Small chip and sensor makers, and the pilot lines of larger ones, coat wafers with photoresist and later develop them by hand at open benches. Layers vary from one operator to the next, wafers get scratched and people breathe solvent. They need an automatic photoresist coater and developer: the operator sets down a cassette, presses start and gets the finished wafers back in a cassette. The machine primes, coats, bakes, chills, develops and rinses. Exposure happens elsewhere.

Nobody touches a wafer on the way, and no metal touches its back. Developer vapour must not reach a wafer that is being coated. Solvent vapour must reach neither people nor electrics. Nobody may be able to reach a spinning wafer. Operators want to watch the work, but blue and ultraviolet light spoils resist.

The machine stands in a clean room, is rolled into place by hand and runs daily. The house supplies compressed air at 0.5 to 0.6 MPa, vacuum 60 kPa below ambient, nitrogen, pure water and cooling water at 23 °C, the last four on 9.53 mm tube, and an exhaust on 75 mm pipe.

| Item | Target or limit |
|---|---|
| Yearly volume | 30 machines |
| Wafers | 200 mm across, 0.725 mm thick |
| Cassettes | two at a time; 25 slots at 6.35 mm pitch |
| Output | at least 30 wafers an hour, coating or developing |
| Spin speed | at least 4,000 rpm |
| Bake temperature | 90 to 180 °C |
| Size, doors shut | at most 1,700 wide, 1,550 deep, 2,650 mm high |
| Dry mass | at most 750 kg |
| Spilled chemicals | hold 110% of the largest vessel |
| Mains | 230 V, single phase, 32 A |

## Design

**What the hour allows**

Thirty wafers an hour is 120 s each. A coating run needs seven transfers: cassette, centring, priming, chill, coat, bake, chill, cassette. Developing needs as many. That leaves 17 s a transfer, and a single coater is enough if its cycle stays under two minutes.

**One reach for every station**

A robot on a track between two rows of stations would fit 1,700 by 1,550 mm, but it needs one more axis, with its rail and cables beside the wafers. I put the robot in the middle instead. It lifts, turns and reaches, and every station lies 405 to 515 mm from its axis. A wafer on a drawn-in fork reaches 280 mm from the axis, and the nearest station, the centring nest, begins at 293.

Six thermal plates side by side don't work. Even at 515 mm, four ovens, two chill plates, two cups, two cassettes and the nest take about 305° of the circle, and the coater's own room shuts off some 100° for everything but its cup. So the plates are stacked at 90 mm pitch, and handover heights run from 900 to 1,350 mm. With two forks 13 mm apart in height, the lift needs 475 mm.

The lift must stop at any slot, which rules out an air cylinder. A 200 W servo drives a 16 x 10 ball screw through two 20:30 belts: 0.64 N m x 1.5 x 2π / 0.01 m x 0.9 gives 540 N. The whole robot weighs about 30 kg, so less than 300 N rises. A ball screw runs back under load, so the motor has a brake. If a lone belt tore, the head could still fall on a hand. A brake on the screw finds no room, so two belts, each 6 mm wide, run side by side. The head pulls at most 300 N x 0.01 m / 2π / 0.024 m = 20 N on them, and the motor at its peak about 120 N; that one belt holds this alone is still to be checked against its rating. Both belts are inspected at every service.

At 330 mm/s, 180°/s and 600 mm/s, the longest lift, turn and fork stroke out and back take 1.4 + 1.7 + 1.1 = 4.2 s. Two visits make a transfer: 8.5 s of the 17, before acceleration and vacuum delays.

The fork blades are alumina, 2 mm thick. Between two wafers at 6.35 mm pitch there is 5.6 mm, so the blade has 1.8 mm on each side. Alumina is about five times as stiff as aluminium and keeps metal off the wafer.

**Coating and developing apart**

One shared room would save a wall, but developer vapour would drift over fresh resist. The coater therefore stands alone at the rear, behind a stainless partition and under its own filter and blower. A 212 x 24 mm slot lets the fork through, and a shutter covers it with a gap of 1.5 mm. Below the deck a bulkhead, with close holes for its lines, parts the chemical vessels, pumps and valves at the rear from the electrics at the front. The coater's motors, the pumps, valve coils and switches stay in the rear bay's vapour, and need sealed, purged housings. The developer's and the primer's hoses still cross the front bay, which has a drip pan of its own. A pan holds no vapour, so the primer's hose must run in an outer tube open to the chemical bay. The tube's bore, its bends beside the air hoses and its seal at the oven are still to be worked out. I plan to set the rear blower to 120 m³/h, under the 135 that the coater's cup and the chemical bay draw, so that air crosses the bulkhead only toward the chemicals. The missing 15 m³/h partly come from the developer's side, through the shutter's gap, so the rear deck's openings must be narrowed until the coater's room stands above the front one. The largest, 550 x 290 mm under the coater's table, has to be closed round lifting drives, hoses and cables, and the slots beside it sized from the air that both rooms take in and lose.

**Spinning and baking**

The chuck is PEEK, 100 mm across. It leaves the outer half of the wafer's back free for rinsing and passes the 108 mm gap in the fork. Its grooves cover about 1,100 mm²; at 60 kPa they hold the wafer with 66 N. The wafer's inertia is ½ x 0.053 kg x 0.1² = 0.00027 kg m², so bringing the wafer alone to 4,000 rpm in a second takes 0.11 N m. A 400 W servo gives 1.27 N m up to 3,000 rpm, runs up to 6,000 rpm and drives the spindle directly.

The chuck needs two heights only, so a guided cylinder of 25 mm bore lifts the whole spindle 50 mm. It gives about 185 N for a unit of roughly 4.5 kg, and puts the wafer 20 mm above the cup's rim.

Each hot plate is 14 mm of hard-anodised aluminium, 1.3 kg, over an 800 W heater. A cold wafer on a 110 °C plate takes 53 g x 0.7 J/g K x 87 K = 3.2 kJ, which cools the plate by less than 3 K. Polyimide spacers hold the wafer 0.1 mm off the metal. PEEK pins lift it 19 mm, and the same cylinder opens the oven's lid. Each heater has its own 230 °C cut-out in the live wire, independent of the controllers.

**Making thirty a year**

Nothing here repays a mould or a press tool.

- The frame is slotted 6063 profile, sawn, drilled and tapped. Panels, hinges and nut bars fix anywhere along its slots, where a welded frame would need drilled and tapped holes.
- Doors and most panels are laser-cut, folded 1.5 mm steel, powder-coated. Amber acrylic windows keep blue light out.
- Floor, bulkhead and leak tray are 304. Cups are polypropylene, turned and milled, with welded pipes.
- Decks, robot plates and spindle housings are milled or turned from 6061.
- Spindle shafts are 440C, hardened where the vacuum seals run.
- Motors, guides, screws, cylinders, filters, pumps, valves, vessels and controls are bought, except for an interlock board of my own.

Assembly starts with the side frames. Nut and hinge bars slide into the profiles' slots while the ends are open. Cross members, posts and feet follow, then floor and bulkhead. The two front decks go in with robot lift, developer spindle and thermal tower already mounted, and the rear deck, partition and coater table after them. Exhaust, electrical plate and top rails come next, then robot head, roof, panels and doors. Wiring and hoses are laid as their places become reachable.

**Check against the brief**

- Volume: met, provided that the frame's sections, the round-cornered post among them, are stock profile; no mould or press tool is needed.
- Wafers and cassettes: met. Two stands take the 25-slot cassettes. The farthest station needs 335 mm of the forks' 340 mm stroke, so stations must be set out with care.
- Output: to be tested. At full speed the robot's moves take at most 60 s of the 120 s; acceleration and process times decide the rest.
- Spin speed: met by the motor's top speed of 6,000 rpm, against 4,000; smooth running is to be tested.
- Bake temperature: met by calculation. At 180 °C a plate loses roughly 0.08 m² x 15 W/m² K x 157 K = 190 W of its 800. Evenness is to be tested.
- Size: met, about 1,500 x 1,370 x 2,374 mm over handles and valves, against 1,700 x 1,550 x 2,650.
- Mass: about 650 kg as an estimate, to be weighed. Four castors of 250 kg each carry it while it is rolled; the push this takes is to be measured.
- Spills: met. The tray holds 13 L, or about 9 L with the vessels standing in it, against 6.05 L for a 5.5 L waste tank.
- Mains: met. Heaters 14 A, drives 6, blowers 1 and the 24 V supply 2.3 make 23.3 A of the 32.
- House services: met for the connections. Air has a ball valve, and vacuum, nitrogen and water have unions, on the right side, with the 75 mm exhaust port beside them. Whether the house exhaust draws enough, 135 m³/h for the rear alone, has to be asked of the buyer.
- No metal on the wafer's back: met for a flat wafer that is set down within 0.5 mm of a plate's middle. It touches alumina, PEEK, polyimide and acetal. A badly bowed one could bridge the 0.1 mm gap, and one set down further off slides on its edge down the plate's hard-anodised rim. Before release, the buyer must name the largest bow, which sets the spacers' height, and the robot must be shown to add at most 0.2 mm over all its transfers from the nest to the last plate, as the nest's play takes 0.3.
- Vapour: missed until rear deck, primer hose and the rear bay's electrics are changed; then to be tested with smoke, both ways, once the blowers and dampers are set.
- Access: the upper doors stay locked until both spindles report standstill. The lower doors have switches but no locks; opening one brakes the drives, and the stopping time is to be tested.
- Watching: met, through amber windows; how much blue and ultraviolet light still gets in is to be measured.
- Clean room and daily running: not shown. Particles are to be counted, and the lives of spindle seals, ball screws and moving hoses worked out.

I accept some awkward service. The lowest thermal shelf comes out only after the second, and must be lifted over the robot's head. Taking out a cup means undoing three hose nuts and a duct clip under the deck. Check valves hold the cylinders up when the air goes, so chucks, arms and lids must be lowered before anyone works on them. Since an open door dumps the air, each check valve has a throttled hand vent that lowers its load slowly. The tower's shelves may reach 110 °C, an estimate, so its cylinders are a 150 °C grade. Reaching in can burn, and there is no room for a guard round the tower, so it carries a hot-surface sign on each of its four sides, and heat-proof gloves come with the machine for whoever works beside it. The burn risk stays open until the door locks also wait for the tower to cool, or a risk assessment shows that signs and gloves are enough. The spindle is steadied by an acetal bush with about 0.2 mm of play, and its effect on the coating is to be tested.

The model that follows has neither the primer hose's outer tube, the rear deck's narrower openings nor the purged housings yet; all three hold up its release.

design.py (build123d, millimetres) builds the pieces and their assembly, and ends with product, the parts list, where each made piece names the folder of its shop programs. Its other words: bodies: what moves as one, the first standing still; joins: how the copies of a body hold; joints: a tree, each at 0 in the pose drawn; stops: copies that meet at the end of a range; couples: gears, screws, belts and cables; order: each copy with the way it comes from, and how far; show: about six seconds of the product at work; carries: the load of its use; yearly: how many are made in a year; spec: the ratings, loads, sizes and flows of such a product; drives: what moves each axis; tools: tool points with their payload; harnesses: wires and cables with their ends, holds and runs, cut to length. Part 1 of 10:

FILE: design.py
"""Automatic photoresist coater and developer for 200 mm wafers."""

import math
from collections import defaultdict, namedtuple

from build123d import *


def grid(dx, dy, about=(0, 0)):
    """The corners of a rectangle dx by dy; two points if one of the sizes is 0."""
    return sorted({(about[0] + i * dx / 2, about[1] + j * dy / 2) for i in (-1, 1) for j in (-1, 1)})


def polar(radius, angle, about=(0, 0)):
    return about[0] + radius * math.cos(math.radians(angle)), about[1] + radius * math.sin(math.radians(angle))


def circle_of(count, diameter, start=0, about=(0, 0)):
    return [polar(diameter / 2, start + 360 * k / count, about) for k in range(count)]


def row(count, pitch, middle=0):
    return [middle + (k - (count - 1) / 2) * pitch for k in range(count)]


# ---------------------------------------------------------------- sizes: fasteners
CLEAR = {2.5: 2.9, 3: 3.4, 4: 4.5, 5: 5.5, 6: 6.6, 8: 9}
PITCH = {2.5: 0.45, 3: 0.5, 4: 0.7, 5: 0.8, 6: 1, 8: 1.25, 12: 1.75, 16: 2}
CAP_HEAD = {2.5: (4.5, 2), 3: (5.5, 2.5), 4: (7, 3), 5: (8.5, 4), 6: (10, 5), 8: (13, 6)}  # across, key
BUTTON_HEAD = {3: (5.7, 1.65, 2), 4: (7.6, 2.2, 2.5), 5: (9.5, 2.75, 3), 8: (14, 4.4, 5)}  # across, high, key
SUNK_HEAD = {3: (6.72, 2), 4: (8.96, 2.5), 5: (11.2, 3), 6: (13.44, 4)}  # across, key
BEARINGS = {"626": (6, 19, 6), "608": (8, 22, 7), "6000": (10, 26, 8), "6003": (17, 35, 10)}
RING_NUTS = {12: (1, 16, 3, 2), 16: (1, 19, 4, 3), 20: (1.5, 27, 6, 14), 22: (1, 27, 6, 11), 75: (2, 85, 10, 16)}  # pitch, flats, high, grams
TAPPING_PILOT = 3.3
PRESS = 0.01  # off the bore that a bearing or a dowel is pressed into
JOURNAL_FIT = 0.006  # on a ground bearing seat, k5
PILLAR_THREAD = 18

# ---------------------------------------------------------------- sizes: frame
WIDTH, DEPTH = 1400, 1300
FRAME_Z, FRAME_HEIGHT = 110, 1700
CELL, POST, POST_RADIUS = 40, 80, 38
SLOT_MOUTH, SLOT_LIP, SLOT_WIDTH, SLOT_DEPTH, CORE_D, CORE_TAP, KEY_HOLE = 8.2, 4.3, 20, 12.2, 6.8, 24, 6.5
OPEN_X, OPEN_Y = WIDTH / 2 - POST, DEPTH / 2 - POST
FRAME_TOP = FRAME_Z + FRAME_HEIGHT
SILL_Z, LINTEL_Z = FRAME_Z + POST, FRAME_TOP - POST
INNER_SLOT_X, INNER_SLOT_Y = OPEN_X + CELL / 2, OPEN_Y + CELL / 2
OUTER_SLOT_X, OUTER_SLOT_Y = INNER_SLOT_X + CELL, INNER_SLOT_Y + CELL
SEAM_Z = 905
WAIST_Z = 806
WAIST_TOP = WAIST_Z + POST
MULLION_Y = 160
MULLION_FRONT, MULLION_REAR = MULLION_Y - CELL / 2, MULLION_Y + CELL / 2
STUD_BOLTS_Z = (WAIST_Z + CELL / 2, WAIST_TOP + 60)
DECK_Z, DECK_T = WAIST_Z, 15
DECK_UNDER = DECK_Z - DECK_T
BEARERS_Y = (-380, 200, 520)
FLOOR_Z, FLOOR_T = FRAME_Z + CELL, 1.5
FLOOR_TOP = FLOOR_Z + FLOOR_T
FLOOR_SCREWS_X = (-480, 330)
REAR_FLOOR_SCREWS = grid(2 * OPEN_X - 30, 0, (0, BEARERS_Y[2]))
BRACKET_LEG, BRACKET_WIDTH, BRACKET_T, BRACKET_HOLES = 38, 36, 5, (28, 20)
FOOT_PLATE, FOOT_PLATE_T = (188, 138), 10
FOOT_PLATE_SCREWS = grid(CELL, CELL)[1:]
FOOT_D = 104
CASTOR_AT = (-98, -60)  # from the post's axis
CASTOR_STEM = (12, 15)
CASTOR_WHEEL, CASTOR_AXLE, CASTOR_AXLE_D = (65, 28), (20, -63), 8
CASTOR_HEAD_D, CASTOR_CROWN, CASTOR_SHEET = 60, -10, 3
CASTOR_PIN, CASTOR_PLAY = 16, 0.1

# ---------------------------------------------------------------- sizes: doors and panels
SHEET, THIN_SHEET = 1.5, 1
DOOR_DEPTH, PANEL_DEPTH, DOOR_GAP, DOOR_SWING = 20, 30, 1.5, 180
SHORT_SWINGS = {"control door": 165, "fan door": 132, "load door": 177, "coater door": 177}  # a fitting or a handle ends them
PANE_T, PANE_INSET = 5, 11
DOOR_SEAL = (10, 2)  # the gap squeezes it by a quarter
HINGE_LEAF, HINGE_HOLES, HINGE_OFFSET = (28, 48, 5), (17, 22), 3
TWIN_NUT, HINGE_BAR = (13, 36, 4.5), (12, 5)
HANDLE_PITCH, HANDLE_HEIGHT, HANDLE_BAR = 100, 26, (12, 10)
CATCH_INSET, CORNER_INSET, CATCH_REACH = 90, 55, POST - CELL / 2 - DOOR_DEPTH
CATCH_BODIES = {"Door catch": (44, 14), "Guard lock": (88, 28), "Corner catch": (44, 14), "Seam catch": (60, 40)}  # along their slot, and high
TONGUE, TONGUE_Z = (14, 26), (6, 9)
TONGUE_SCREW_DEPTH, TONGUE_HOLE = 11, 7.2  # behind the door's face; under the countersink
TONGUE_SCREW = [(0, CATCH_REACH + DOOR_DEPTH - TONGUE_SCREW_DEPTH)]  # from the lock's slot
# An opening as seen from outside: left and right along its face, bottom and top.
Bay = namedtuple("Bay", "left right bottom top")
# side: +1 if hinged on the right; hinges: their distance; handle: from the free edge and above the middle; margin: round the window.
Door = namedtuple("Door", "bay side hinges handle margin")
CONTROL_DOOR = Door(Bay(-OPEN_X, 0, SEAM_Z, LINTEL_Z), -1, 516, None, None)
WINDOW_DOOR = Door(Bay(0, OPEN_X, SEAM_Z, LINTEL_Z), 1, 516, (78, -12), 30)
ISOLATOR_DOOR = Door(Bay(-OPEN_X, 0, SILL_Z, SEAM_Z), -1, 486, None, None)
LOWER_DOOR = Door(Bay(0, OPEN_X, SILL_Z, SEAM_Z), 1, 486, (58, 0), None)
LOAD_DOOR = Door(Bay(-OPEN_Y, MULLION_FRONT, WAIST_TOP, LINTEL_Z), 1, 520, (26, -6), 33)
COATER_DOOR = Door(Bay(MULLION_REAR, OPEN_Y, WAIST_TOP, LINTEL_Z), -1, 678, (78, 0), 32)
FAN_DOOR = Door(Bay(-OPEN_Y, MULLION_FRONT, SILL_Z, WAIST_Z), 1, 396, (22, 6), None)
# The flanges that are drilled for a guard lock's tongue: the upper one, and the lower if the door also serves turned round.
LOCK_FLANGES = {CONTROL_DOOR: (1,), WINDOW_DOOR: (1, -1), LOAD_DOOR: (1, -1), COATER_DOOR: (1,)}
HINGE_BARS = {"Upper hinge bar": (CONTROL_DOOR, WINDOW_DOOR), "Lower hinge bar": (ISOLATOR_DOOR, LOWER_DOOR), "Mullion hinge bar": (LOAD_DOOR, COATER_DOOR), "Fan hinge bar": (FAN_DOOR,)}
POST_HINGES_Z = [z for door in (LOWER_DOOR, WINDOW_DOOR) for z in row(2, door.hinges, (door.bay.bottom + door.bay.top) / 2)]
POST_BAR_Z = (POST_HINGES_Z[0] + POST_HINGES_Z[-1]) / 2
DOOR_SEALS = {"Upper door seal": (CONTROL_DOOR, WINDOW_DOOR), "Lower door seal": (ISOLATOR_DOOR, LOWER_DOOR), "Load door seal": (LOAD_DOOR,), "Coater door seal": (COATER_DOOR,), "Fan door seal": (FAN_DOOR,)}
SERVICE_BAY = Bay(MULLION_REAR, OPEN_Y, SILL_Z, WAIST_Z)
LEFT_LOWER_BAY, PANEL_LAP = Bay(-OPEN_Y, OPEN_Y, SILL_Z, WAIST_Z), 30
LEFT_PANEL_SCREWS = [at for x in row(3, 480) for at in grid(0, WAIST_Z - SILL_Z + CELL, (x, 0))]
LEFT_UPPER_BAY = Bay(-OPEN_Y, -MULLION_REAR, WAIST_TOP, LINTEL_Z)
REAR_BAY = Bay(-OPEN_X, DOOR_GAP, SEAM_Z - DOOR_GAP, LINTEL_Z)  # two doors seal against this panel
PANEL_SCREW_INSET, PANEL_TAB = 60, (40, 70)

# Controls, from the middle of their door.
CONTROLLERS = [(x, 286) for x in row(6, 85)]
CONTROLLER_FACE, CONTROLLER_HOLE, READOUT, READOUT_AT = 48, 45, (34, 20), (0, 7)
SCREEN_AT, SCREEN_FACE, SCREEN_GLASS, SCREEN_HOLE, SCREEN_SCREWS = (0, 96), (472, 277), (430, 240), (436, 242), (454, 200)
BUTTON_Y = -154
BUTTONS, RESET_BUTTON = [(x, BUTTON_Y) for x in row(5, 61)], 3
BUTTON_CAP, BUTTON_STROKE, BUTTON_PLUNGER = (17, 7, 15), 3, (6, 10, -4)  # across, foot and top; stem, collar and the collar's seat
BUTTON_COLOURS = ("White", "White", "Yellow", "Green", "White")
EMERGENCY_AT, STOP_AT, EMERGENCY_STROKE = (-205, BUTTON_Y), (229, BUTTON_Y), 5
FLAP_AT, FLAP, FLAP_DEPTH = (0, -293), (500, 196), 26
FLAP_PIVOT = (12 - FLAP[1] / 2, -12 - DOOR_GAP)  # above the flap's middle, and out of its face
FLAP_LOCK_Y, FLAP_CAM = 77, (-14.05, -12.05)
WELL, WELL_DEPTH, WELL_RISE, WELL_PLAY = (FLAP[0] + 2 + 2 * SHEET, 222), 45, 3, 4.5
KEYBOARD, KEYBOARD_Y = (400, 120, 16), -2
KEYBOARD_EAR, KEYBOARD_STUDS = (20, 40, 3), grid(KEYBOARD[0] + 22, 0)
CONSOLE, CONSOLE_DEPTH, CONSOLE_Y, CONSOLE_LIP = (520, 505), 70, 78, 18
CONSOLE_WAY_Y, KEYBOARD_WAY_X, KEYBOARD_WAY = 236, 150, 25
CONSOLE_STUDS, WELL_STUDS = grid(CONSOLE[0] + CONSOLE_LIP + 2, 400), grid(WELL[0] + CONSOLE_LIP + 2, 120)
STUD_HOLE = 5.8  # clears a weld stud's flange
ISOLATOR_AT, ISOLATOR_PLATE, ISOLATOR_OFFSET = (-191, 186), (96, 95), -22
CASE_FANS = [(x, -90) for x in row(2, 302, -6)]
CASE_FAN, CASE_FAN_SCREWS, CASE_FAN_BORE, FAN_GUARD = (120, 25), 105, 116, 128

# Service panel, along the right face and above the floor.
UNION_GRID = [(y, z) for z in (525, 455, 385, 315) for y in (212, 298)]
AIR_VALVE_AT, UNIONS = UNION_GRID[0], UNION_GRID[1:]
SERVICES = dict(zip(("rinse water", "vacuum", "flange supply", "nitrogen", "flange return", "chill return", "chill supply"), UNIONS))
WATER_SUPPLIES, UNION_TAIL, UNION_BORE, WATER_VALVE = ("chill supply", "flange supply", "rinse water"), 34, 7, (22, 28)
UNION_PLATE_T, UNION_PLATE_MARGIN = 8, 20
DRAIN_VALVES = [(215, 234), (320, 209)]
Ball = namedtuple("Ball", "bore d z stem")  # z: out of the panel
AIR_BALL, DRAIN_BALL, BALL_PLAY = Ball(7, 14, 32, 6), Ball(11, 20, 41, 7), 0.05
GAUGE_AT = (340, 588)
EXHAUST_AT, EXHAUST_D, EXHAUST_SPIGOT = (468, 262), 75, 60
METER_AT, METER_BEZEL, METER_WINDOW, METER_PITCH, METER_DEPTH = (466, 508), (130, 336), (104, 140), 160, 26
METER_BEZEL_T, METER_SCREWS, METER_PORTS = 3, (80, 322), 90

# ---------------------------------------------------------------- sizes: roof
ROOF, ROOF_T, ROOF_RADIUS = (WIDTH - 10, DEPTH - 10), 5, 20
FASCIA_Z, FASCIA_TOP, FASCIA_FLANGE, FASCIA_RETURN = FRAME_TOP + ROOF_T, 1908, 25, 32
FASCIA_SCREWS, COVER_SCREWS, COVER_T = (-400, 400), (-520, 520), 2
FILTER_UNITS_Y, FILTER_UNIT, FILTER_UNIT_TOP, FILTER_LEDGE = (-325, 325), 575, 2143, 25
FILTER_WALL = FILTER_UNIT_TOP - SHEET - FASCIA_Z
FILTER_SCREW = FILTER_UNIT / 2 - 15
FILTER, FILTER_OPENING = (520, 75), 485
FILTER_CLAMP, FILTER_CLAMP_T, FILTER_CLAMP_PITCH = (480, 16), 2, 300  # long, and over the filter's frame and round its ends
BLOWER_D, BLOWER_INLET, BLOWER_DROP, BLOWER_SCREWS, BRIDGE_SCREWS, BRIDGE_T = 250, 170, 125, 58, (370, 0), 2
BRIDGE_SPAN, BRIDGE_WAY_Z = 340, 18 - BLOWER_DROP
BLOWER_PLUG_AT = (-BRIDGE_SPAN / 2 - 42, 0, BRIDGE_WAY_Z)
ROOF_WAY_AT, ROOF_LOOM, ROOF_HOPS_Y, FILTER_ENTRY_Z = (-590, -520), (560, 550), (MULLION_FRONT - 60, MULLION_REAR + 60), 45
SIGNAL_AT, SIGNAL_D, SIGNAL_LENS, SIGNAL_TOP, SIGNAL_SCREWS = (-657, -606), 56, 40, 2374, 30

# ---------------------------------------------------------------- sizes: bought drives
# A guided cylinder stands on z = 0 with its rods along y; holes: the tapped pattern of its foot and of its plate.
Guided = namedtuple("Guided", "bore stroke thick wide long gap plate rod rod_pitch screw holes")
PIN_CYLINDER = Guided(12, 20, 26, 58, 46, 1, 6, 8, 41, 4, grid(0, 24))
ARM_CYLINDER = Guided(16, 30, 33, 66, 60, 2, 8, 10, 46, 5, grid(0, 26))
CHUCK_CYLINDER = Guided(25, 50, 42, 93, 87, 6, 10, 16, 64, 6, grid(28, 78))
CYLINDER_SIDE_HOLES = grid(26, 0, (0, 35))
CHECK_BLOCK = (38, 8, 10)  # on a cylinder's two ports
THROTTLE_PITCH, THROTTLE_INSET, THROTTLE_NUT, THROTTLE_KNOB = 28, 3.5, (5.5, 2), (5, 6)  # the needles of its two speed controllers: across, and high
HAND_VENT = (3, 2)  # the button of each check valve's vent: across, and high
# A motor's face lies on z = 0 and its shaft points to +z.
Motor = namedtuple("Motor", "frame long pilot shaft shaft_long flange screw holes")
SPIN_MOTOR = Motor(60, 110, 50, 14, 30, 7, 5, circle_of(4, 70, 45))
LIFT_MOTOR = SPIN_MOTOR._replace(long=118)
FORK_MOTOR = Motor(40, 70, 30, 8, 25, 5, 4, circle_of(2, 46, 45))
ARM_MOTOR = Motor(42, 104, 22, 8, 24, 0, 3, grid(31, 31))  # NEMA 17, with its planetary gearhead
# Each hub is slit toward +x; its screw lies along y, at offset from the axis, with its head on y = seat.
Coupling = namedtuple("Coupling", "d long bores screw screw_long offset seat")
SPINDLE_COUPLING = Coupling(34, 36, (14, 14), 4, 12, 11.5, 4)
FORK_COUPLING = Coupling(19, 24, (6, 8), 2.5, 8, 6.8, 3)
ARM_COUPLING = FORK_COUPLING._replace(bores=(ARM_MOTOR.shaft, 8))
BUFFER = 10  # high
FORK_BUFFER, LIFT_BUFFER = (10, 4, 6), (20, 6, 10)  # across, and the thread and length of the stud

# ---------------------------------------------------------------- sizes: stations
WAFER_D, WAFER_T = 200, 0.725
ROBOT_AT = (0, -155)
# Bearing and distance from the robot's axis, and the height of the wafer's back at handover.
Station = namedtuple("Station", "angle radius z")
CENTRING = Station(-58, 405, 920)
CASSETTES = (Station(-22, 500, 924.5), Station(16, 500, 924.5))
COATER = Station(90, 515, 1097)
DEVELOPER = Station(163, 510, 942)
TOWER = Station(210, 430, 900)
DECK_SPLIT_X, DECK_EDGE_X, DECK_EDGE_Y = -150, OPEN_X + CELL - 1, OPEN_Y + CELL - 1
LEFT_DECK_SCREWS = [(x, y) for x in (-560, -190) for y in (-INNER_SLOT_Y, MULLION_Y)]
RIGHT_DECK_SCREWS = [(x, y) for x in (-90, 560) for y in (-INNER_SLOT_Y, MULLION_Y)]
REAR_DECK_SCREWS = [(x, y) for x in (-500, 500) for y in (MULLION_Y + CELL, INNER_SLOT_Y)]
DECK_VENT, DECK_VENT_PITCH = (10, 90), 24
LEFT_DECK_EYES, RIGHT_DECK_EYES = [(-620, -440), (-200, -540), (-200, -40), (-625, 115)], [(-110, -400), (-110, 20), (600, -155)]  # M8, for eye bolts
RISER_WAY, RISER_WAY_AT, SHUTTER_WAYS, LEAD_WAY, PLUG_WAY, TUBE_WAY = (70, 32), (-592, -525), grid(230, 0, (0, 125)), 10, 14, 20
DECK_GUTTER, DECK_GUTTER_LINE = (10, 6), [(-650, -275), (-497, -275), (-320, -173), (-185, -130), (-185, 130), (-650, 130)]  # all round the developer
DECK_DRAINS, DRAIN_WAY, DECK_SEAL = [DECK_GUTTER_LINE[2], (-330, 130), (-595, 130)], 40, (10, 1.5)
CHUTE_X, CHUTE_Y, CHUTE_DROP = (-585, -485), (-430, -408, -354), (38, 47)  # under the tower's hose way: lip, wall and spout
CHUTE_SCREWS, CHUTE_TAP = grid(70, 0, (sum(CHUTE_X) / 2, CHUTE_Y[0] + 9)), 9
# Tapped bars that lie in a slot where the piece on top hides the nuts: thread, and holes from the middle.
NUT_BARS = {"Deck nut bar": (6, {x for x, _ in LEFT_DECK_SCREWS + RIGHT_DECK_SCREWS + REAR_DECK_SCREWS}),
            "Long nut bar": (5, {*FLOOR_SCREWS_X, *FASCIA_SCREWS, *(x for x, _ in LEFT_PANEL_SCREWS)}),
            "Floor nut bar": (5, {x for x, _ in REAR_FLOOR_SCREWS}),
            "Middle nut bar": (5, row(2, OPEN_X - 2 * PANEL_SCREW_INSET)),
            "Short nut bar": (5, row(2, 2 * CATCH_INSET) + row(2, OPEN_Y - MULLION_REAR - 2 * PANEL_SCREW_INSET))}

# ---------------------------------------------------------------- sizes: partition
PARTITION_Y, PARTITION_FOOT = MULLION_REAR, 34
PARTITION_BAR_Z = 1350
PARTITION_SCREWS = [(s * INNER_SLOT_X, PARTITION_BAR_Z + z) for s in (-1, 1) for z in NUT_BARS["Middle nut bar"][1]] + [(0, LINTEL_Z + CELL / 2)]
VIEW_PANE, VIEW_PANE_Z, VIEW_PANE_LAP = (330, 266), 1292, 14
WAFER_SLOT, WAFER_SLOT_Z = (212, 24), 1094
SHUTTER_CYLINDER_Z, SHUTTER = 956, (234, 55)
AIR_SENSOR_Z, AIR_SENSOR_TIES_Z = 1195, (1330, 1620)

# ---------------------------------------------------------------- sizes: robot
LIFT_STROKE, LIFT_LEAD, TURN_RANGE = 475, 10, (-75, 225)
ROBOT_TOP_T, ROBOT_BASE_T, SPINE = 15, 12, (180, 16, 580)
SPINE_Y = 95
SPINE_TOP = DECK_UNDER - ROBOT_TOP_T
SPINE_Z = SPINE_TOP - SPINE[2]
SPINE_SCREWS = [(x, SPINE_Y + SPINE[1] / 2) for x in (-78, 78)]
ROBOT_PILLARS = grid(160, 0, (0, -80))
ROBOT_MOUNTS = grid(200, 110, (0, 10))
LIFT_RAILS_X, LIFT_RAIL_SCREWS = (-62, 62), row(5, 120)
LIFT_RAIL, LIFT_BLOCK = (20, 17.5), (77, 44)
LIFT_GUIDE_HEIGHT, LIFT_BLOCK_HOLES, LIFT_BLOCK_DROP = 30, (36, 32), 47
LIFT_SCREW_AT, LIFT_MOTOR_AT, LIFT_BUFFER_AT = (0, 72), (-124.75, 72), (62, 55)  # the centres of a 375 belt
BELT_TAKE_UP, NUT_PLATE, NUT_PLATE_T = 6, (62, 62), 5  # the motor slides 3 each way
LIFT_NUT_SCREWS, SUPPORT_SCREWS = circle_of(4, 38, 45), grid(32, 32)
LIFT_FLOAT = 1  # the upper bearing slides in its bore
PULLEY_TEETH, PULLEY_BORES, PULLEY_WIDE, BELT_PITCH, BELT = (20, 30), (LIFT_MOTOR.shaft, 10), 17, 5, (6, 2)
BELTS_Z = (2, 9)  # two belts, from the pulleys' foot; either holds the head alone
SHAFT_FLAT = 0.5
PULLEY_Z = SPINE_Z - ROBOT_BASE_T - 19
CARRIAGE_TOP, CARRIAGE_SHELF, CARRIAGE_HEIGHT = SPINE_TOP - BUFFER - LIFT_STROKE, 20, 85
COLUMN_D, COLUMN_BORE, COLUMN_SEAT, COLUMN_TOP, WIPER = 100, 74, (76, 90), 805, (110, 7)
COLUMN_SCREWS = circle_of(4, 88, 45)
CHAIN_RADIUS, CHAIN_SECTION, CHAIN_GUIDE, ROBOT_EDGE_X = 55, (12, 25), (44, 20), 138
CHAIN_WALL, CHAIN_PITCH, CHAIN_END_Z, CHAIN_SCREW = 1.5, 20, 500, (10, 526)
CHAIN_GUIDE_X = 2 * CHAIN_RADIUS + CHAIN_SECTION[0] / 2 + CHAIN_WALL
CHAIN_GUIDE_SCREW, ANCHOR_SCREWS, ANCHOR_DROP = (CHAIN_GUIDE_X + 12, 0), grid(0, 16, (-33, 0)), 28
CHAIN_BEND_Z = CARRIAGE_TOP - CARRIAGE_SHELF - ANCHOR_DROP
ANCHOR_WIDE, CHAIN_END_T, CHAIN_END_SCREWS = 32, 4, grid(22, 0, (0, 5))  # above the last link
HEAD_Z, HEAD, HEAD_FLOOR, HEAD_RIM, HEAD_BLOCK_TOP = 818, (544, 136), 8, 20, 51
HEAD_SCREWS = circle_of(2, 46, 22.5) + circle_of(2, 46, -22.5)  # between the ball screws
MAPPER, MAPPER_SCREWS = (10, 56, 20), grid(44, 0, (0, HEAD_FLOOR / 2))
FORK_STROKE, FORK_LEAD, FORK_HOME = 340, 20, 180
FORK_SCREW_Y, FORK_SCREW_Z, FORK_RAIL_Y = 21, 29, 48
FORK_RAIL, FORK_BLOCK = (12, 8), (45, 27)
FORK_RAIL_LONG, FORK_RAIL_X, FORK_RAIL_SCREWS = 395, -55, row(4, 125)
FORK_GUIDE_HEIGHT, FORK_BLOCK_HOLES = 13, (20, 20)
SLIDE_X, SLIDE_LONG, SLIDE_TOP, FORK_NUT_PITCH = -225, 46, 31, 29
TAIL_BLOCK_X = SLIDE_X - SLIDE_LONG / 2 - BUFFER
MOTOR_BLOCK_X = SLIDE_X + SLIDE_LONG / 2 + FORK_STROKE + BUFFER
TAIL_BLOCK_T, MOTOR_BLOCK_LONG, HEAD_BLOCK_WIDE, HEAD_BLOCK_SCREWS, FORK_BUFFER_Z = 10, 47, 122, 110, 27
FORK_LOCK_NUT, FORK_SCREW_END, FORK_FLOAT = (12, 4), 21.5, 1  # M8 x 1; the tail bearing slides in its bore
RETAINER, RETAINER_SCREWS = (83, 22), grid(73, 0, (0, FORK_SCREW_Z))
RISER_Y, RISER_WIDE, RISER_SCREWS = {1: 78, -1: -112}, 12, 30  # the upper fork's riser passes outside the lower fork's wafer
LEAD_GROOVE, LEAD_GROOVE_X, MOTOR_LEAD_Y = (14, 5.8), (85, 140, 200, 235), 46  # under the motor block: start, fork, bend and end
WRIST_Z, WRIST_T, WRIST_WIDE, WRIST_END, WRIST_TIE = {1: 55, -1: 68}, 6, 50, 28, 12
WRIST_TIES_X, WRIST_BEND, WRIST_TIE_INSET = (-120, -50), 22, 5
HOSE_GROOVE, HOSE_GROOVE_X = (3, 5), -4  # under the head; it grips the forks' vacuum hoses
BLADE_T, BLADE_WIDE, BLADE_GAP, BLADE_ROOT, BLADE_TIP = 2, 150, 108, -185, 35
BLADE_SCREWS, BLADE_PORTS, BLADE_COVER_T = [(-177, 0), (-160, -16), (-160, 16)], (-164, -76), 0.3

# ---------------------------------------------------------------- sizes: spin units, from the top of their plate
CUP_D, CUP_LIP, CUP_TOP, CUP_MOUTH = 320, 70, 116, 216
CHUCK_D, CHUCK_TOP, CHUCK_SEAT, CHUCK_SCREW_Z, CHUCK_SEAL_Z = 100, 86, 58, 63, 72
CHUCK_BORES, CHUCK_STEP_Z, CHUCK_SEAL_GROOVE = (12, 10), 67, 7.6  # the O-ring sits in the smaller bore, so that the set screw's hole can't cut it
CHUCK_GROOVES, CHUCK_GROOVE = (15, 30, 45), (1.5, 0.6)
CUP_WALL, DRAIN_WALL, AIR_RING_SKIRT, BOWL_HUB = 7, 2, 134, (65, 75, 50, 56)  # the hub's two radii and two heights
AIR_RING_COVE = 4
SPINDLE_TOP, SPINDLE_SHOULDER, SPINDLE_FOOT = 48, -68, -102
SPINDLE_BEARINGS_Z, SPINDLE_SEALS_Z, SPINDLE_PORT_Z, SPINDLE_PORT_FACE = (38, -54), (-78, -99), -85, (12, -44)
SHAFT_SEAL, SEAL_D, SEAL_LAND, SHAFT_WAIST, SPINDLE_NECK, SPINDLE_BUSH_D = (37, 7), 15, (-104, -62), 16.9, 56, 60
REGISTER_D, REGISTER_HIGH, REGISTER_PLAY, ADAPTOR_BORE = SPIN_MOTOR.pilot, 4, 0.03, 42  # spigots centre housing, adaptor and flange on the motor's pilot
FLOATING_FIT, PRELOAD_ROOM, PRELOAD_SPRING = 0.02, 3, (34.4, 30.4, 0.4)
SPIN_FLANGE_TOP, SPIN_FLANGE_T, SPIN_FLANGE_WIDE, WATER_BORES, CHUCK_CYLINDER_X = -168, 10, 96, 70, 72
WATER_BORE = (4.2, 86)
CUP_DRAIN, CUP_EXHAUST = polar(135, 90), polar(105, 270)
CUP_DRAIN_D, CUP_EXHAUST_D, CUP_PIPE_END = 20, 50, -50
CUP_PINS, BACK_RINSES = circle_of(2, 100, 90), circle_of(2, 114, 45)
BOWL_COLLAR, HUB_DRAINS, HUB_DRAIN = (31, 35), (0, 90, 180), (10, 45)  # the collar's radii; bearings, width and floor of the channels under the air ring
RINSE_PASSAGE, RINSE_STEM, KEY_NOTCH = 4.2, 6, (8, CHUCK_SCREW_Z - 3)  # the notch in the collar lets a key reach the chuck's screw
GUTTER, GUTTER_Z, GUTTER_HOLES = (147, 157), (89, 96), circle_of(6, 300)  # round the top ring: radii, floor and rim
TABLE_Z = COATER.z - CHUCK_TOP - CHUCK_CYLINDER.stroke
TABLE, TABLE_Y, TABLE_PILLARS = (640, 370), 20, (590, 290)
ARM_REACH, ARM_Z, ARM_HIGH, ARM_POST_TOP, ARM_SHAFT_D, NOZZLE_TIP = 240, 150, 14, 90, 16, 124
NOZZLES_X, ARM_TAIL, ARM_CLAMP_X, ARM_BORE, ARM_SLIT, ARM_TROUGH_FLOOR = (ARM_REACH, ARM_REACH - 14), -23, -16, 14, 1.5, 4
ARM_POST_SCREWS, ARM_CYLINDER_X, ARM_PLATE_T = circle_of(2, 40, 90), 48, 6
ARM_PLATE_TOP = -DECK_T - ARM_CYLINDER.long - ARM_CYLINDER.gap - ARM_CYLINDER.plate
# Bearing of the pivot from its cup, and the swing from the park to the wafer's middle; tubes: the bearing of their hole from the pivot.
Arm = namedtuple("Arm", "station bearing swing tubes")
RESIST_ARM, DEVELOPER_ARM, RINSE_ARM = Arm(COATER, 35, -55, 90), Arm(DEVELOPER, -122, 50, -90), Arm(DEVELOPER, 25, 36, -90)  # the rinse nozzle parks over the top ring's gutter
JET_COUNT, JET_PITCH, JET_D, JET_ANGLE, JET_HEAD, JET_SPLIT, JET_SCREWS = 5, 6, 1.5, 30, (50, 20), 138, 43
JET_Y, JET_BEVEL_Y = 1.8, 3
JET_GALLERY, JET_SEAL, JET_SEAL_CORD, JET_SEAL_GROOVE = 4, (34, 12), 2, (2.5, 1.5)
PORT_THREAD, NOZZLE_TOP = 8, ARM_Z + ARM_HIGH + 8  # M5, for a dispense fitting
EDGE_JET, EDGE_JET_ANGLE, EDGE_BORE_Z, EDGE_FLAT = 0.4, 30, NOZZLE_TIP + 3.5, (3.5, 6)  # 15 mL/min leave at 2 m/s
POT_D, POT_TOP, POT_STEM = 60, 104, (20, 25)
POT_BORE, POT_WELL, POT_WEIR, POT_LID_T, POT_LID_HOLE = 54, (74, 86), 14, 3, 9  # the well's floor and brim: 26 mL

# ---------------------------------------------------------------- sizes: thermal tower, from the underside of a shelf
LEVELS = ("chill plate 1", "chill plate 2", "priming plate", "hot plate 1", "hot plate 2", "hot plate 3")
HEATED = [level for level in LEVELS if not level.startswith("chill")]
LEVEL_PITCH, SHELF_T, SHELF_X, TOWER_INSIDE, TOWER_WALL, SHELF_GROOVE = 90, 4, (-127, 160), 250, 10, 4
SHELF_TONGUE_END = 80
PLATE_D, PLATE_TOP, PLATE_POST_TOP, HEATER_Z = 210, 52, 33, (36, 38)
PLATE_POCKET, PLATE_RIM, PIN_SEAL = 201, 2, (10, 3)  # wafer pocket 200
PROBE, PROBE_AT, HEATER_TAB_AT, OVEN_MOUTH = (3, 40), (62, -32, PLATE_TOP - 7), (100, 34), 96
TOWER_WAYS, TOWER_WAY, HEATER_WAY = grid(0, 174, (138.5, 0)), (41, 64), 20
CUT_OUT_AT, CUT_OUT, CUT_OUT_STUD = (72, 36), (16, 21), (4, 5)
HEATER_RISER, SENSOR_RISER, AIR_RISER, WATER_RISER_X = (121, 110), (126, -85), (149, -100), 134
HEATER_PLUG_AT, PROBE_PLUG_AT = (142, 50, 50), (124, -58, 50)
TOWER_EXHAUST, TOWER_EXHAUST_DROP = (-30, -40), 38
STACK_AT, STACK_D, STACK_WALL, STACK_RECESS, STACK_INLET = (143, 83), 28, 1.5, 2, 18
VENT_D, VENT_WALL, VENT_BEND, VENT_BEARING, VENT_SEAT = 5, 0.6, 15, 38, 10
PAN_T, PAN_FLOOR, PAN_RIM, PAN_FLUE, PAN_FLUE_END = 20, 13, 4, (44, 10), (133, 74)
PAN_DRAIN, PAN_DRAIN_D = (26, -94), 36  # takes 4 L/min at 5 deep
PLATE_POSTS, LIFT_PINS, SPACERS = circle_of(3, 190, 60), circle_of(3, 80, 60), circle_of(3, 160, 0)
SPACER_D, SPACER_LONG, PROXIMITY = 3, 3, 0.1
OVEN_D, OVEN_BORE, OVEN_TOP, LID_T = 244, 226, 60, 6
OVEN_SCREWS = circle_of(2, (OVEN_D + OVEN_BORE) / 2, 130)
PROBE_NOTCH, OVEN_NOTCHES_TOP, OVEN_PORT_Z = 14, (PLATE_POST_TOP + 3, PROBE_AT[2] + 2), PLATE_TOP + 2
OVEN_CHAMBER, OVEN_LIP, OVEN_LIP_Z, PLATE_SEAL_CORD = 214.8, 211.4, (OVEN_NOTCHES_TOP[1], 48.2), 3  # the lip stands 0.7 off the plate's rim
GALLERY_R, GALLERY_WIDE, GALLERY_FLOOR, GALLERY_BEARINGS, GALLERY_MOUTH = 111.4, 4, PLATE_TOP - 1, (-42, VENT_BEARING - 180), 12
OVEN_PORT_WAY, GALLERY_MOUTH_R = (*polar(1, GALLERY_BEARINGS[0]), 0), GALLERY_R + (GALLERY_WIDE - GALLERY_MOUTH - 1) / 2
LID_SKIN, LID_RIM, LID_RIB, LID_SHIM = 1.5, 6, 14, (22, 2)
OVEN_SEAL_D, OVEN_SEAL_GROOVE = (OVEN_D + OVEN_BORE) / 2, (5, 2.5)
PIN_CYLINDER_X, CARRIER_Z, CARRIER_T, CARRIER_WIDE = 144, 6, 3, 44
PIN_D, PIN_RELIEF, PIN_TIP = 4, (2.2, 1.1), PLATE_TOP - 1
FIRST_SHELF = TOWER.z - PIN_TIP - PIN_CYLINDER.stroke - DECK_Z
SHELVES_Z = [FIRST_SHELF + k * LEVEL_PITCH for k in range(len(LEVELS))]
TOWER_HEIGHT = SHELVES_Z[-1] + LEVEL_PITCH + 2
TOWER_SCREWS_X, TOWER_COVER_Z = row(2, 200, sum(SHELF_X) / 2), (60, TOWER_HEIGHT - 50)
HOT_SIGN, HOT_SIGN_Z = (50, 0.5), SHELVES_Z[3] + 19  # side and thickness; between two of the front's wafer slots
CHILL_TUBE_D, CHILL_LOOP, CHILL_TUBE_END = 6, 62, 100

# ---------------------------------------------------------------- sizes: cassette stands and centring nest
STAND, STAND_T, PEDESTAL_D, PEDESTAL_BORE, PEDESTAL_HIGH = (220, 256), 10, 120, 110, 84
PEDESTAL_SCREWS = circle_of(3, PEDESTAL_BORE - CLEAR[6])  # they centre the tube from inside
STAND_TOP = DECK_Z + PEDESTAL_HIGH + STAND_T
CASSETTE_WIDE, CASSETTE_HIGH, CASSETTE_X = 224, 203, (-75, 100)
SLOT_COUNT, SLOT_PITCH, FIRST_SLOT, SLOT_BOTTOM, SLOT_SPAN = 25, 6.35, 25.4, 1.8, 202.5  # wafer slots 200
H_BAR, LOCATOR_SCREWS, LOCATOR, LOCATOR_Z, PRESENCE_SENSOR = 12, grid(0, 164), (40, 186), (-3, 12), (12, 40)
LOCATOR_GROOVE, LOCATOR_FLARE, LOCATOR_WINDOW = (H_BAR + 0.2, 3), 3, 22
NEST_D, NEST_POCKET, NEST_CHANNEL = 224, 200.6, BLADE_WIDE + 6  # wafer pocket 200

# ---------------------------------------------------------------- sizes: lower bays
BAY_HEIGHT = DECK_UNDER - FLOOR_TOP
PANEL_X, PANEL_HEIGHT, PANEL_T, PANEL_FLANGE = (-600, 600), 580, 2, 36
PANEL_Y = BEARERS_Y[0] - CELL / 2
DIN_RAILS_Z, DIN_RAILS_X, DIN_SCREW_PITCH = (422, 178), ((-490, 300), (-490, 490)), 185
DUCTS, DUCT, DUCT_SCREWS, DUCT_FINGER, DUCT_PITCH = {"Upper duct": 544, "Middle duct": 300, "Lower duct": 56}, (980, 60, 60), 800, 12, 20
DUCT_SLOT = 9
DUCT_LANE, BACK_TIER, FRONT_TIER = 14, 16, 44  # bundles lie two by two in a duct, and terminals at the same two depths
SERVO_DRIVE, SERVO_SCREWS = (45, 160, 140), 150
SERVO_DRIVES = [(x, DIN_RAILS_Z[0]) for x in row(3, 60, 395)]
# Rail devices: width, height and depth, their rail, and their places along it.
DIN_DEVICES = {
    "Main breaker": ((36, 85, 75), 0, (-465,)),
    "Branch breaker": ((18, 85, 75), 0, row(4, 20, -395)),
    "Contactor": ((45, 78, 88), 0, row(2, 48, -304)),
    "Heater relay": ((108, 100, 105), 0, (-196,)),
    "Load terminals": ((136, 70, 75), 0, (-66,)),
    "Motor driver": ((145, 100, 120), 0, (85,)),
    "Fork driver": ((65, 100, 120), 0, (255,)),
    "Fork supply": ((40, 100, 112), 0, (190,)),
    "Mains terminals": ((44, 70, 75), 1, (-465,)),
    "Power supply": ((60, 125, 127), 1, (-403,)),
    "Terminal strip": ((130, 70, 75), 1, (-300,)),
    "Safety relay": ((50, 100, 112), 1, (-202,)),
    "Motor contactor": ((36, 85, 75), 1, (-150,)),
    "Logic controller": ((310, 90, 80), 1, (35,)),
}
BUSBAR, DRIVER_AXES = (78, 16, 16), {"Motor driver": 4, "Fork driver": 2}
FUSES = {"motors": 6.3, "drives": 2, "safety": 2.5, "logic": 3.15, "interlock board": 3.15, "screen": 3.15, "readouts": 1}  # amps, one for each 24 V branch
BOARD, BOARD_X, BOARD_Z, BOARD_SOCKET_Y, BOARD_SOCKET_PITCH = (270, 107.5, 1.6), 345, 13, 46, {1: 22, -1: 20}
CARRIER_LONG, CARRIER_PEGS, CARRIER_PEG = BOARD[0] + 0.4, grid(70, 0, (0, 6)), (3, 8)
PLATE_EARTH_AT, FRAME_EARTH_AT, DOOR_EARTHS = (-525, 130), (-INNER_SLOT_X, -470), {"control door": (-235, -110), "isolator door": (-235, 90)}
CABLE_TRAY, CABLE_TRAY_LANES, TIE_PITCH, TIE_SPAN, TIE_SLOT, TRAY_SCREW_DROP = (80, 20), row(3, 20), 50, 140, (7, 3), 12
SIDE_TRAY_X, SIDE_TRAY_Z, MOTOR_TRAY_X, MOTOR_TRAY_Z, CROSS_TRAY_Y = 530, 276, 178, 505, 60
PANEL_WINDOW, BUSHING_HOLE, BUSHING_RISE = (50, 46), 16, 16
EARTH_STUD, EARTH_FLANGE, TIE_MOUNT, ISOLATOR_LEAD_X, RISER, RISER_Z = (5, 12), 1.5, (25, 5), -276, (40, 40, 620), 990
RISER_AT, RISER_WALL, RISER_TIES = (-INNER_SLOT_X, RISER[1] / 2 - OPEN_Y), 1.5, 560
BULKHEAD_Y, BULKHEAD_WIDE, BULKHEAD_HEIGHT = MULLION_REAR, 2 * OPEN_X - 1, BAY_HEIGHT - POST
# Each line has a close hole of its own in the bulkhead: along x, above the floor, and across.
BULKHEAD_WAYS = {"sensors": (-530, 340, 18), "developer lines": (-305, 500, 18), "coater vacuum": (-75, 488, 16), "primer": (-90, 465, 10), "coater switches": (232, 460, 12),
                 "coater air": (150, 467, 18), "pot drain": (-412, 378, 18), "developer drain": (-597, 416, 28), "flange water": (-562, 488, 14), "door switches": (603, 18, 16),
                 "air": (605, 373, 14), "vacuum": (575, 316, 14), "nitrogen": (565, 234, 14), "chill water": (540, 294, 12), "chill return": (585, 186, 12),
                 "flange return": (605, 274, 12), "gauge air": (560, 500, 12), "gauge lead": (611, 428, 10), "water valves": (588, 402, 12)}
CABLE_TRAY_Y = (PANEL_Y + PANEL_T, BULKHEAD_Y)
TRAY, TRAY_DEPTH, TRAY_AT = (1190, 324), 36, (0, 388)  # 13 L
TRAY_APRON, TRAY_WING = (TRAY_AT[1] - TRAY[1] / 2 - BULKHEAD_Y - PANEL_T, 14), (74, 40, 42)  # reach and fall; reach, and height at root and tip
DRIP_PAN, DRIP_PAN_AT, DRIP_SENSOR_AT, BOND_Z = (440, 520, 30), (-396, -101), (-480, -20), 130
WASTE_TANK, WASTE_TANKS, TANK_WALL = (150, 230, 270), [(-500, 420), (-340, 420)], 2.5
TANK_OUTLET_Z, TANK_OUTLET_BORE, TANK_FALL = 95, 11, 8  # the floor falls to the outlet, which lies above both drain valves
RACK_X, RACK_Y, RACK = (-258, 436), 464, (160, 100)
CANISTER, CANISTERS = (130, 280), [(x, RACK_Y) for x in row(3, 145, -35)]
BOTTLE, BOTTLES = (100, 215), grid(120, 0, (310, RACK_Y))
# Units on the wet side of the bulkhead: along x and above the floor.
WALL_SCREWS = 60
RESIST_PUMPS, RESIST_FILTERS, BUFFER_TANK = [(120, 400), (400, 400)], [(215, 400), (495, 400)], [(305, 400)]
CHEMICAL_VALVES, BLOCK_VALVES = [(-200, 360), (-40, 360)], row(4, 28)
# Units on its dry side.
VALVE_ISLAND, VACUUM_VALVES, AIR_REGULATOR, NITROGEN_MANIFOLD = [(360, 520)], [(60, 520)], [(472, 190)], [(186, 190)]
GAS_MODULE, GAS_PORT_DROP, DUMP_COIL_X = 42, 30, -48
GAS_VENT = (GAS_MODULE / 2, -GAS_PORT_DROP)
GAS_BRANCHES = dict(zip(("developer", "primer", "solvent"), row(3, GAS_MODULE)))
ISLAND_VALVES, ISLAND_LONG, WALL_SOCKET_DROP = row(14, 12), 200, 24
VESSELS, VESSEL_PORTS = {"Resist filter": (56, 90), "Buffer tank": (56, 130)}, row(3, 17)
MAINS_GLAND_AT, LEAK_SENSOR_AT = (DIN_DEVICES["Mains terminals"][2][0], PANEL_Y - 28), (-220, 300)

# ---------------------------------------------------------------- sizes: exhaust
HEADER_X, HEADER_Z, HEADER_HANGERS, PIPE_WALL = (-510, 400), 580, (-310, 330), 3
HEADER_Y = ROBOT_AT[1] + COATER.radius
DAMPER, DAMPER_PIVOT = (24, 130), 72  # from the header's axis
# The chemical bay gives 80 m3/h and the coater's cup 55; the rear blower is set to 120, so that air only ever crosses the bulkhead toward the chemicals.
BAY_EXHAUST_X, BAY_PIPE = 275, 160
DUCT_WALL, DUCT_STRETCH, DUCT_CUFF, DUCT_BEND, DUCT_DROP_X, CLIP_WIDE = 1.5, 0.25, 25, 1.3, 520, 9

# ---------------------------------------------------------------- sizes: sockets and terminals
UP, DOWN, X_PLUS, X_MINUS, Y_PLUS, Y_MINUS = (0, 0, 1), (0, 0, -1), (1, 0, 0), (-1, 0, 0), (0, 1, 0), (0, -1, 0)
# What goes into a socket, its mouth (one size if round), how far it stands out of its unit, and how far the plug stands out of it.
Socket = namedtuple("Socket", "by mouth proud plug pitch", defaults=(None,))
Port = namedtuple("Port", "socket at out row", defaults=(X_PLUS,))
LEAD, BARE_LEAD = Socket("lead", (6,), 2, 0), Socket("lead", (), 0, 0)
RJ45, USB, D_SUB = Socket("RJ45", (14, 13), 0, 22), Socket("USB-A", (13, 6), 0, 24), Socket("D-sub 15", (26, 9), 0, 34)
MOTOR_SOCKET, DRIVE_SOCKET, LATCH_SOCKET = Socket("M17 8", (17,), 14, 52), Socket("Mini-Fit 2x4", (18, 10), 0, 11), Socket("JST XH 3", (10, 6), 0, 3)
SENSOR_SOCKET, SMALL_MOTOR_SOCKET = Socket("M8 3", (8,), 7, 30), Socket("Nano-Fit 2x4", (11.4, 7), 0, 7)
BRAKE_MOTOR_SOCKET, SERVO_SOCKET = MOTOR_SOCKET._replace(by="M17 10"), Socket("Mini-Fit 2x5", (22.2, 10), 0, 11)  # pins 9 and 10 are the brake's
HEATER_PAIR, BLOWER_PAIR, PROBE_PAIR = Socket("Mega-Fit 3", (), 0, 18), Socket("Mini-Fit 3", (), 0, 22), Socket("JST XH 3", (), 0, 9)
EARTH_TAB, TORQUE_OFF_SOCKET = Socket("spade 6.3", (), 0, 12), SMALL_MOTOR_SOCKET


def m12(pins):
    return Socket(f"M12 {pins}", (12,), 14, 40)


def clamps(pins, pitch=5):
    return Socket("ferrule", (pins * pitch, 0.7 * pitch), 0, 5, pitch)


def plug_block(pins, pitch=3.81):
    return Socket(f"pluggable {pitch} {pins}", (pins * pitch + 1, 2 * pitch), 0, 10)


def terminal_row(piece, side, tier, **groups):
    """Groups side by side on the upper (1) or lower (-1) face of a rail device."""
    widths = [socket.mouth[0] + 3 for socket in groups.values()]
    return {name: Port(socket, (sum(widths[:k]) + (widths[k] - sum(widths)) / 2, side * DIN_DEVICES[piece][0][1] / 2, tier), (0, side, 0))
            for k, (name, socket) in enumerate(groups.items())}


def rail_ports(piece, *rows, **others):
    return {piece: {name: port for side, tier, groups in rows for name, port in terminal_row(piece, side, tier, **groups).items()} | others}


def bus_ports(x, depth):
    return {"bus_in": Port(RJ45, (x, -18, depth), UP), "bus_out": Port(RJ45, (x, 18, depth), UP)}


def driver_ports(piece):
    _, high, deep = DIN_DEVICES[piece][0]
    motors = {f"motor {k}": Port(DRIVE_SOCKET, (x, high / 2, 76), Y_PLUS) for k, x in enumerate(row(DRIVER_AXES[piece], 40), 1)}
    return terminal_row(piece, -1, BACK_TIER, control=plug_block(3, 5.08), safety=TORQUE_OFF_SOCKET) | motors | bus_ports(0, deep)


PORTS = {
    **rail_ports("Mains terminals", (-1, PANEL_Y - MAINS_GLAND_AT[1], dict(inlet=clamps(3, 10))), (1, BACK_TIER, dict(isolator=clamps(3, 10))),
                 (1, FRONT_TIER, dict(earth=clamps(2, 10))), bond=Port(clamps(2, 10), (-22, 0, 30), X_MINUS, Y_PLUS)),

    **rail_ports("Main breaker", (-1, BACK_TIER, dict(line=clamps(2, 12))), (1, FRONT_TIER, dict(load=clamps(2, 12)))),
    **rail_ports("Branch breaker", (1, FRONT_TIER, dict(line=clamps(2, 8))), (-1, FRONT_TIER, dict(load=clamps(2, 8)))),
    "Busbar": {"feed": Port(clamps(2, 12), (0, BUSBAR[1], FRONT_TIER), Y_PLUS)},
    **rail_ports("Contactor", (1, FRONT_TIER, dict(upper=clamps(4, 10))), (-1, FRONT_TIER, dict(lower=clamps(4, 10))), (-1, BACK_TIER, dict(coil=clamps(4)))),
    **rail_ports("Heater relay", (-1, FRONT_TIER, dict(line=clamps(1, 8))), (1, FRONT_TIER, dict(load=clamps(4, 8))), (-1, BACK_TIER, dict(control=clamps(5)))),
    **rail_ports("Load terminals", (-1, FRONT_TIER, dict(feed=clamps(6, 8))), (1, FRONT_TIER, dict(heaters=clamps(8, 8), drives=clamps(12))),
                 (1, BACK_TIER, dict(rear_blower=clamps(3, 8), front_blower=clamps(3, 8)))),
    **{piece: driver_ports(piece) for piece in DRIVER_AXES},
    **rail_ports("Power supply", (1, FRONT_TIER, dict(mains=clamps(3, 7))), (1, BACK_TIER, dict(output=clamps(2, 7)))),
    **rail_ports("Terminal strip", (1, BACK_TIER, dict(supply=clamps(2), loads=clamps(14), heat=clamps(5), dump=clamps(2))), (1, FRONT_TIER, dict(probes=clamps(18, 3.5))),
                 (-1, FRONT_TIER, dict(readouts=clamps(18, 3.5), console=clamps(10)))),
    **rail_ports("Safety relay", (1, BACK_TIER, dict(inputs=clamps(12, 3.5))), (1, FRONT_TIER, dict(outputs=clamps(13, 3.5))), (-1, FRONT_TIER, dict(reset=clamps(1)))),
    **rail_ports("Motor contactor", (1, BACK_TIER, dict(terminals=clamps(6)))),
    **rail_ports("Fork supply", (1, FRONT_TIER, dict(mains=clamps(3, 7))), (-1, BACK_TIER, dict(output=clamps(3, 7)))),
    **rail_ports("Logic controller", (1, FRONT_TIER, dict(canisters=plug_block(9), tower=plug_block(18), developer=plug_block(6), system=plug_block(13), shutoffs=plug_block(9))),
                 (1, BACK_TIER, dict(chemicals=plug_block(10), pumps=plug_block(8), levels=plug_block(5), vacuum=plug_block(10), island=plug_block(15), cylinders=plug_block(12), cassettes=plug_block(6), fans=plug_block(4))),
                 (-1, FRONT_TIER, dict(network=RJ45, buttons=plug_block(12), signal=plug_block(4), climate=plug_block(4))), bus_out=Port(RJ45, (-10, 0, 80), UP)),
    "Servo drive": {"mains": Port(plug_block(3, 5.08), (-11, SERVO_DRIVE[1] / 2 - 12, FRONT_TIER), Y_PLUS), "control": Port(plug_block(4), (-11, 12 - SERVO_DRIVE[1] / 2, BACK_TIER), Y_MINUS),
                    "motor": Port(SERVO_SOCKET, (8, SERVO_DRIVE[1] / 2 - 12, 100), Y_PLUS), "latch": Port(LATCH_SOCKET, (-12, SERVO_DRIVE[1] / 2 - 12, 100), Y_PLUS),
                    "safety": Port(TORQUE_OFF_SOCKET, (0, -52, SERVO_DRIVE[2]), UP), **bus_ports(0, SERVO_DRIVE[2])},
    **{f"{name} motor case": {"motor": Port(socket, (0, SPIN_MOTOR.frame / 2, -33), Y_PLUS)} for name, socket in (("Spin", MOTOR_SOCKET), ("Lift", BRAKE_MOTOR_SOCKET))},
    "Arm motor case": {"motor": Port(m12(8), (0, 0, -ARM_MOTOR.long), DOWN)},
    "Fork motor case": {"motor": Port(SMALL_MOTOR_SOCKET, (0, MOTOR_LEAD_Y - FORK_SCREW_Y, 8 - FORK_MOTOR.long), UP)},
    "Turn actuator case": {"motor": Port(m12(8), (-26, 0, -84), DOWN)},
    **{f"{name} cylinder body": {"switches": Port(SENSOR_SOCKET, (0, c.wide / 2 + 3, c.long / 2), Y_PLUS)}
       for name, c in (("Pin", PIN_CYLINDER), ("Arm", ARM_CYLINDER), ("Shutter", ARM_CYLINDER), ("Chuck", CHUCK_CYLINDER))},
    "Heater": {"leads": Port(BARE_LEAD, (HEATER_TAB_AT[0] + 5, HEATER_TAB_AT[1], HEATER_Z[0] - 6), X_PLUS, Y_PLUS)},
    "Thermal cut-out": {"leads": Port(BARE_LEAD, (CUT_OUT[0] / 2, 0, 3 - CUT_OUT[1]), X_PLUS, Y_PLUS)},
    "Temperature probe": {"lead": Port(BARE_LEAD, (0, 0, PROBE[1]), UP)},
    "Temperature controller": {"terminals": Port(clamps(9, 4.5), (0, -22.4, -40), Y_MINUS)},
    "Touch screen": {name: Port(socket, (x, 1 - SCREEN_HOLE[1] / 2, -24), Y_MINUS) for name, socket, x in (("supply", plug_block(2, 5.08), -120), ("serial", plug_block(2), -60), ("network", RJ45, 30), ("usb", USB, KEYBOARD_WAY_X))},
    "Button body": {"terminals": Port(clamps(4, 2.5), (0, 0, -32), DOWN)},
    "Stop switch": {"contacts": Port(clamps(4, 4), (0, 0, -45), DOWN)},
    "Keyboard": {"lead": Port(LEAD, (100, -KEYBOARD[1] / 2 - 4, 8), X_MINUS, Y_PLUS)},
    "Isolator switch": {name: Port(clamps(2, 14), (0, 35 * side, -26), (0, side, 0)) for name, side in (("line", 1), ("load", -1))},
    "Cabinet fan frame": {"lead": Port(LEAD, (40, -CASE_FAN[0] / 2, -8), Y_MINUS)},
    **{piece: {"lead": Port(LEAD, (12, -12, 7), Y_MINUS)} for piece in ("Door catch", "Guard lock")},
    "Water valve": {"coil": Port(SENSOR_SOCKET, (-23, 0, -25), DOWN)},
    "Nitrogen manifold": {"coils": Port(SENSOR_SOCKET, (0, 8, 46), UP)},
    "Pressure gauge": {"lead": Port(LEAD, (0, -6, -16), DOWN)},
    "Air sensor": {"lead": Port(LEAD, (-20, 41, 12), Y_PLUS)},
    "Blower motor": {"lead": Port(LEAD, (-44, 0, 4), X_MINUS, Y_PLUS)},
    "Signal pole": {"terminals": Port(clamps(4, 2.5), (0, 0, 0), DOWN)},
    "Mapping sensor": {"lead": Port(BARE_LEAD, (0, 0, HEAD_FLOOR - LEAD_GROOVE[1] / 2), X_MINUS, Y_PLUS)},
    "Presence sensor": {"plug": Port(SENSOR_SOCKET, (0, 0, 0), DOWN)},
    "Leak sensor": {"lead": Port(LEAD, (0, 0, 12), UP)},
    "Exhaust switch": {"plug": Port(m12(4), (0, -15, 22), Y_MINUS)},
    "Waste tank": {"level": Port(m12(4), (-38, -60, WASTE_TANK[2]), UP), "earth": Port(EARTH_TAB, (0, WASTE_TANK[1] / 2 + 8, BOND_Z), Y_PLUS)},
    "Canister": {"earth": Port(EARTH_TAB, (0, CANISTER[0] / 2 + 8, BOND_Z), Y_PLUS), "level": Port(SENSOR_SOCKET, (0, 26, CANISTER[1]), UP)},
    "Air regulator": {"dump": Port(SENSOR_SOCKET, (DUMP_COIL_X, 12, 46), UP)},
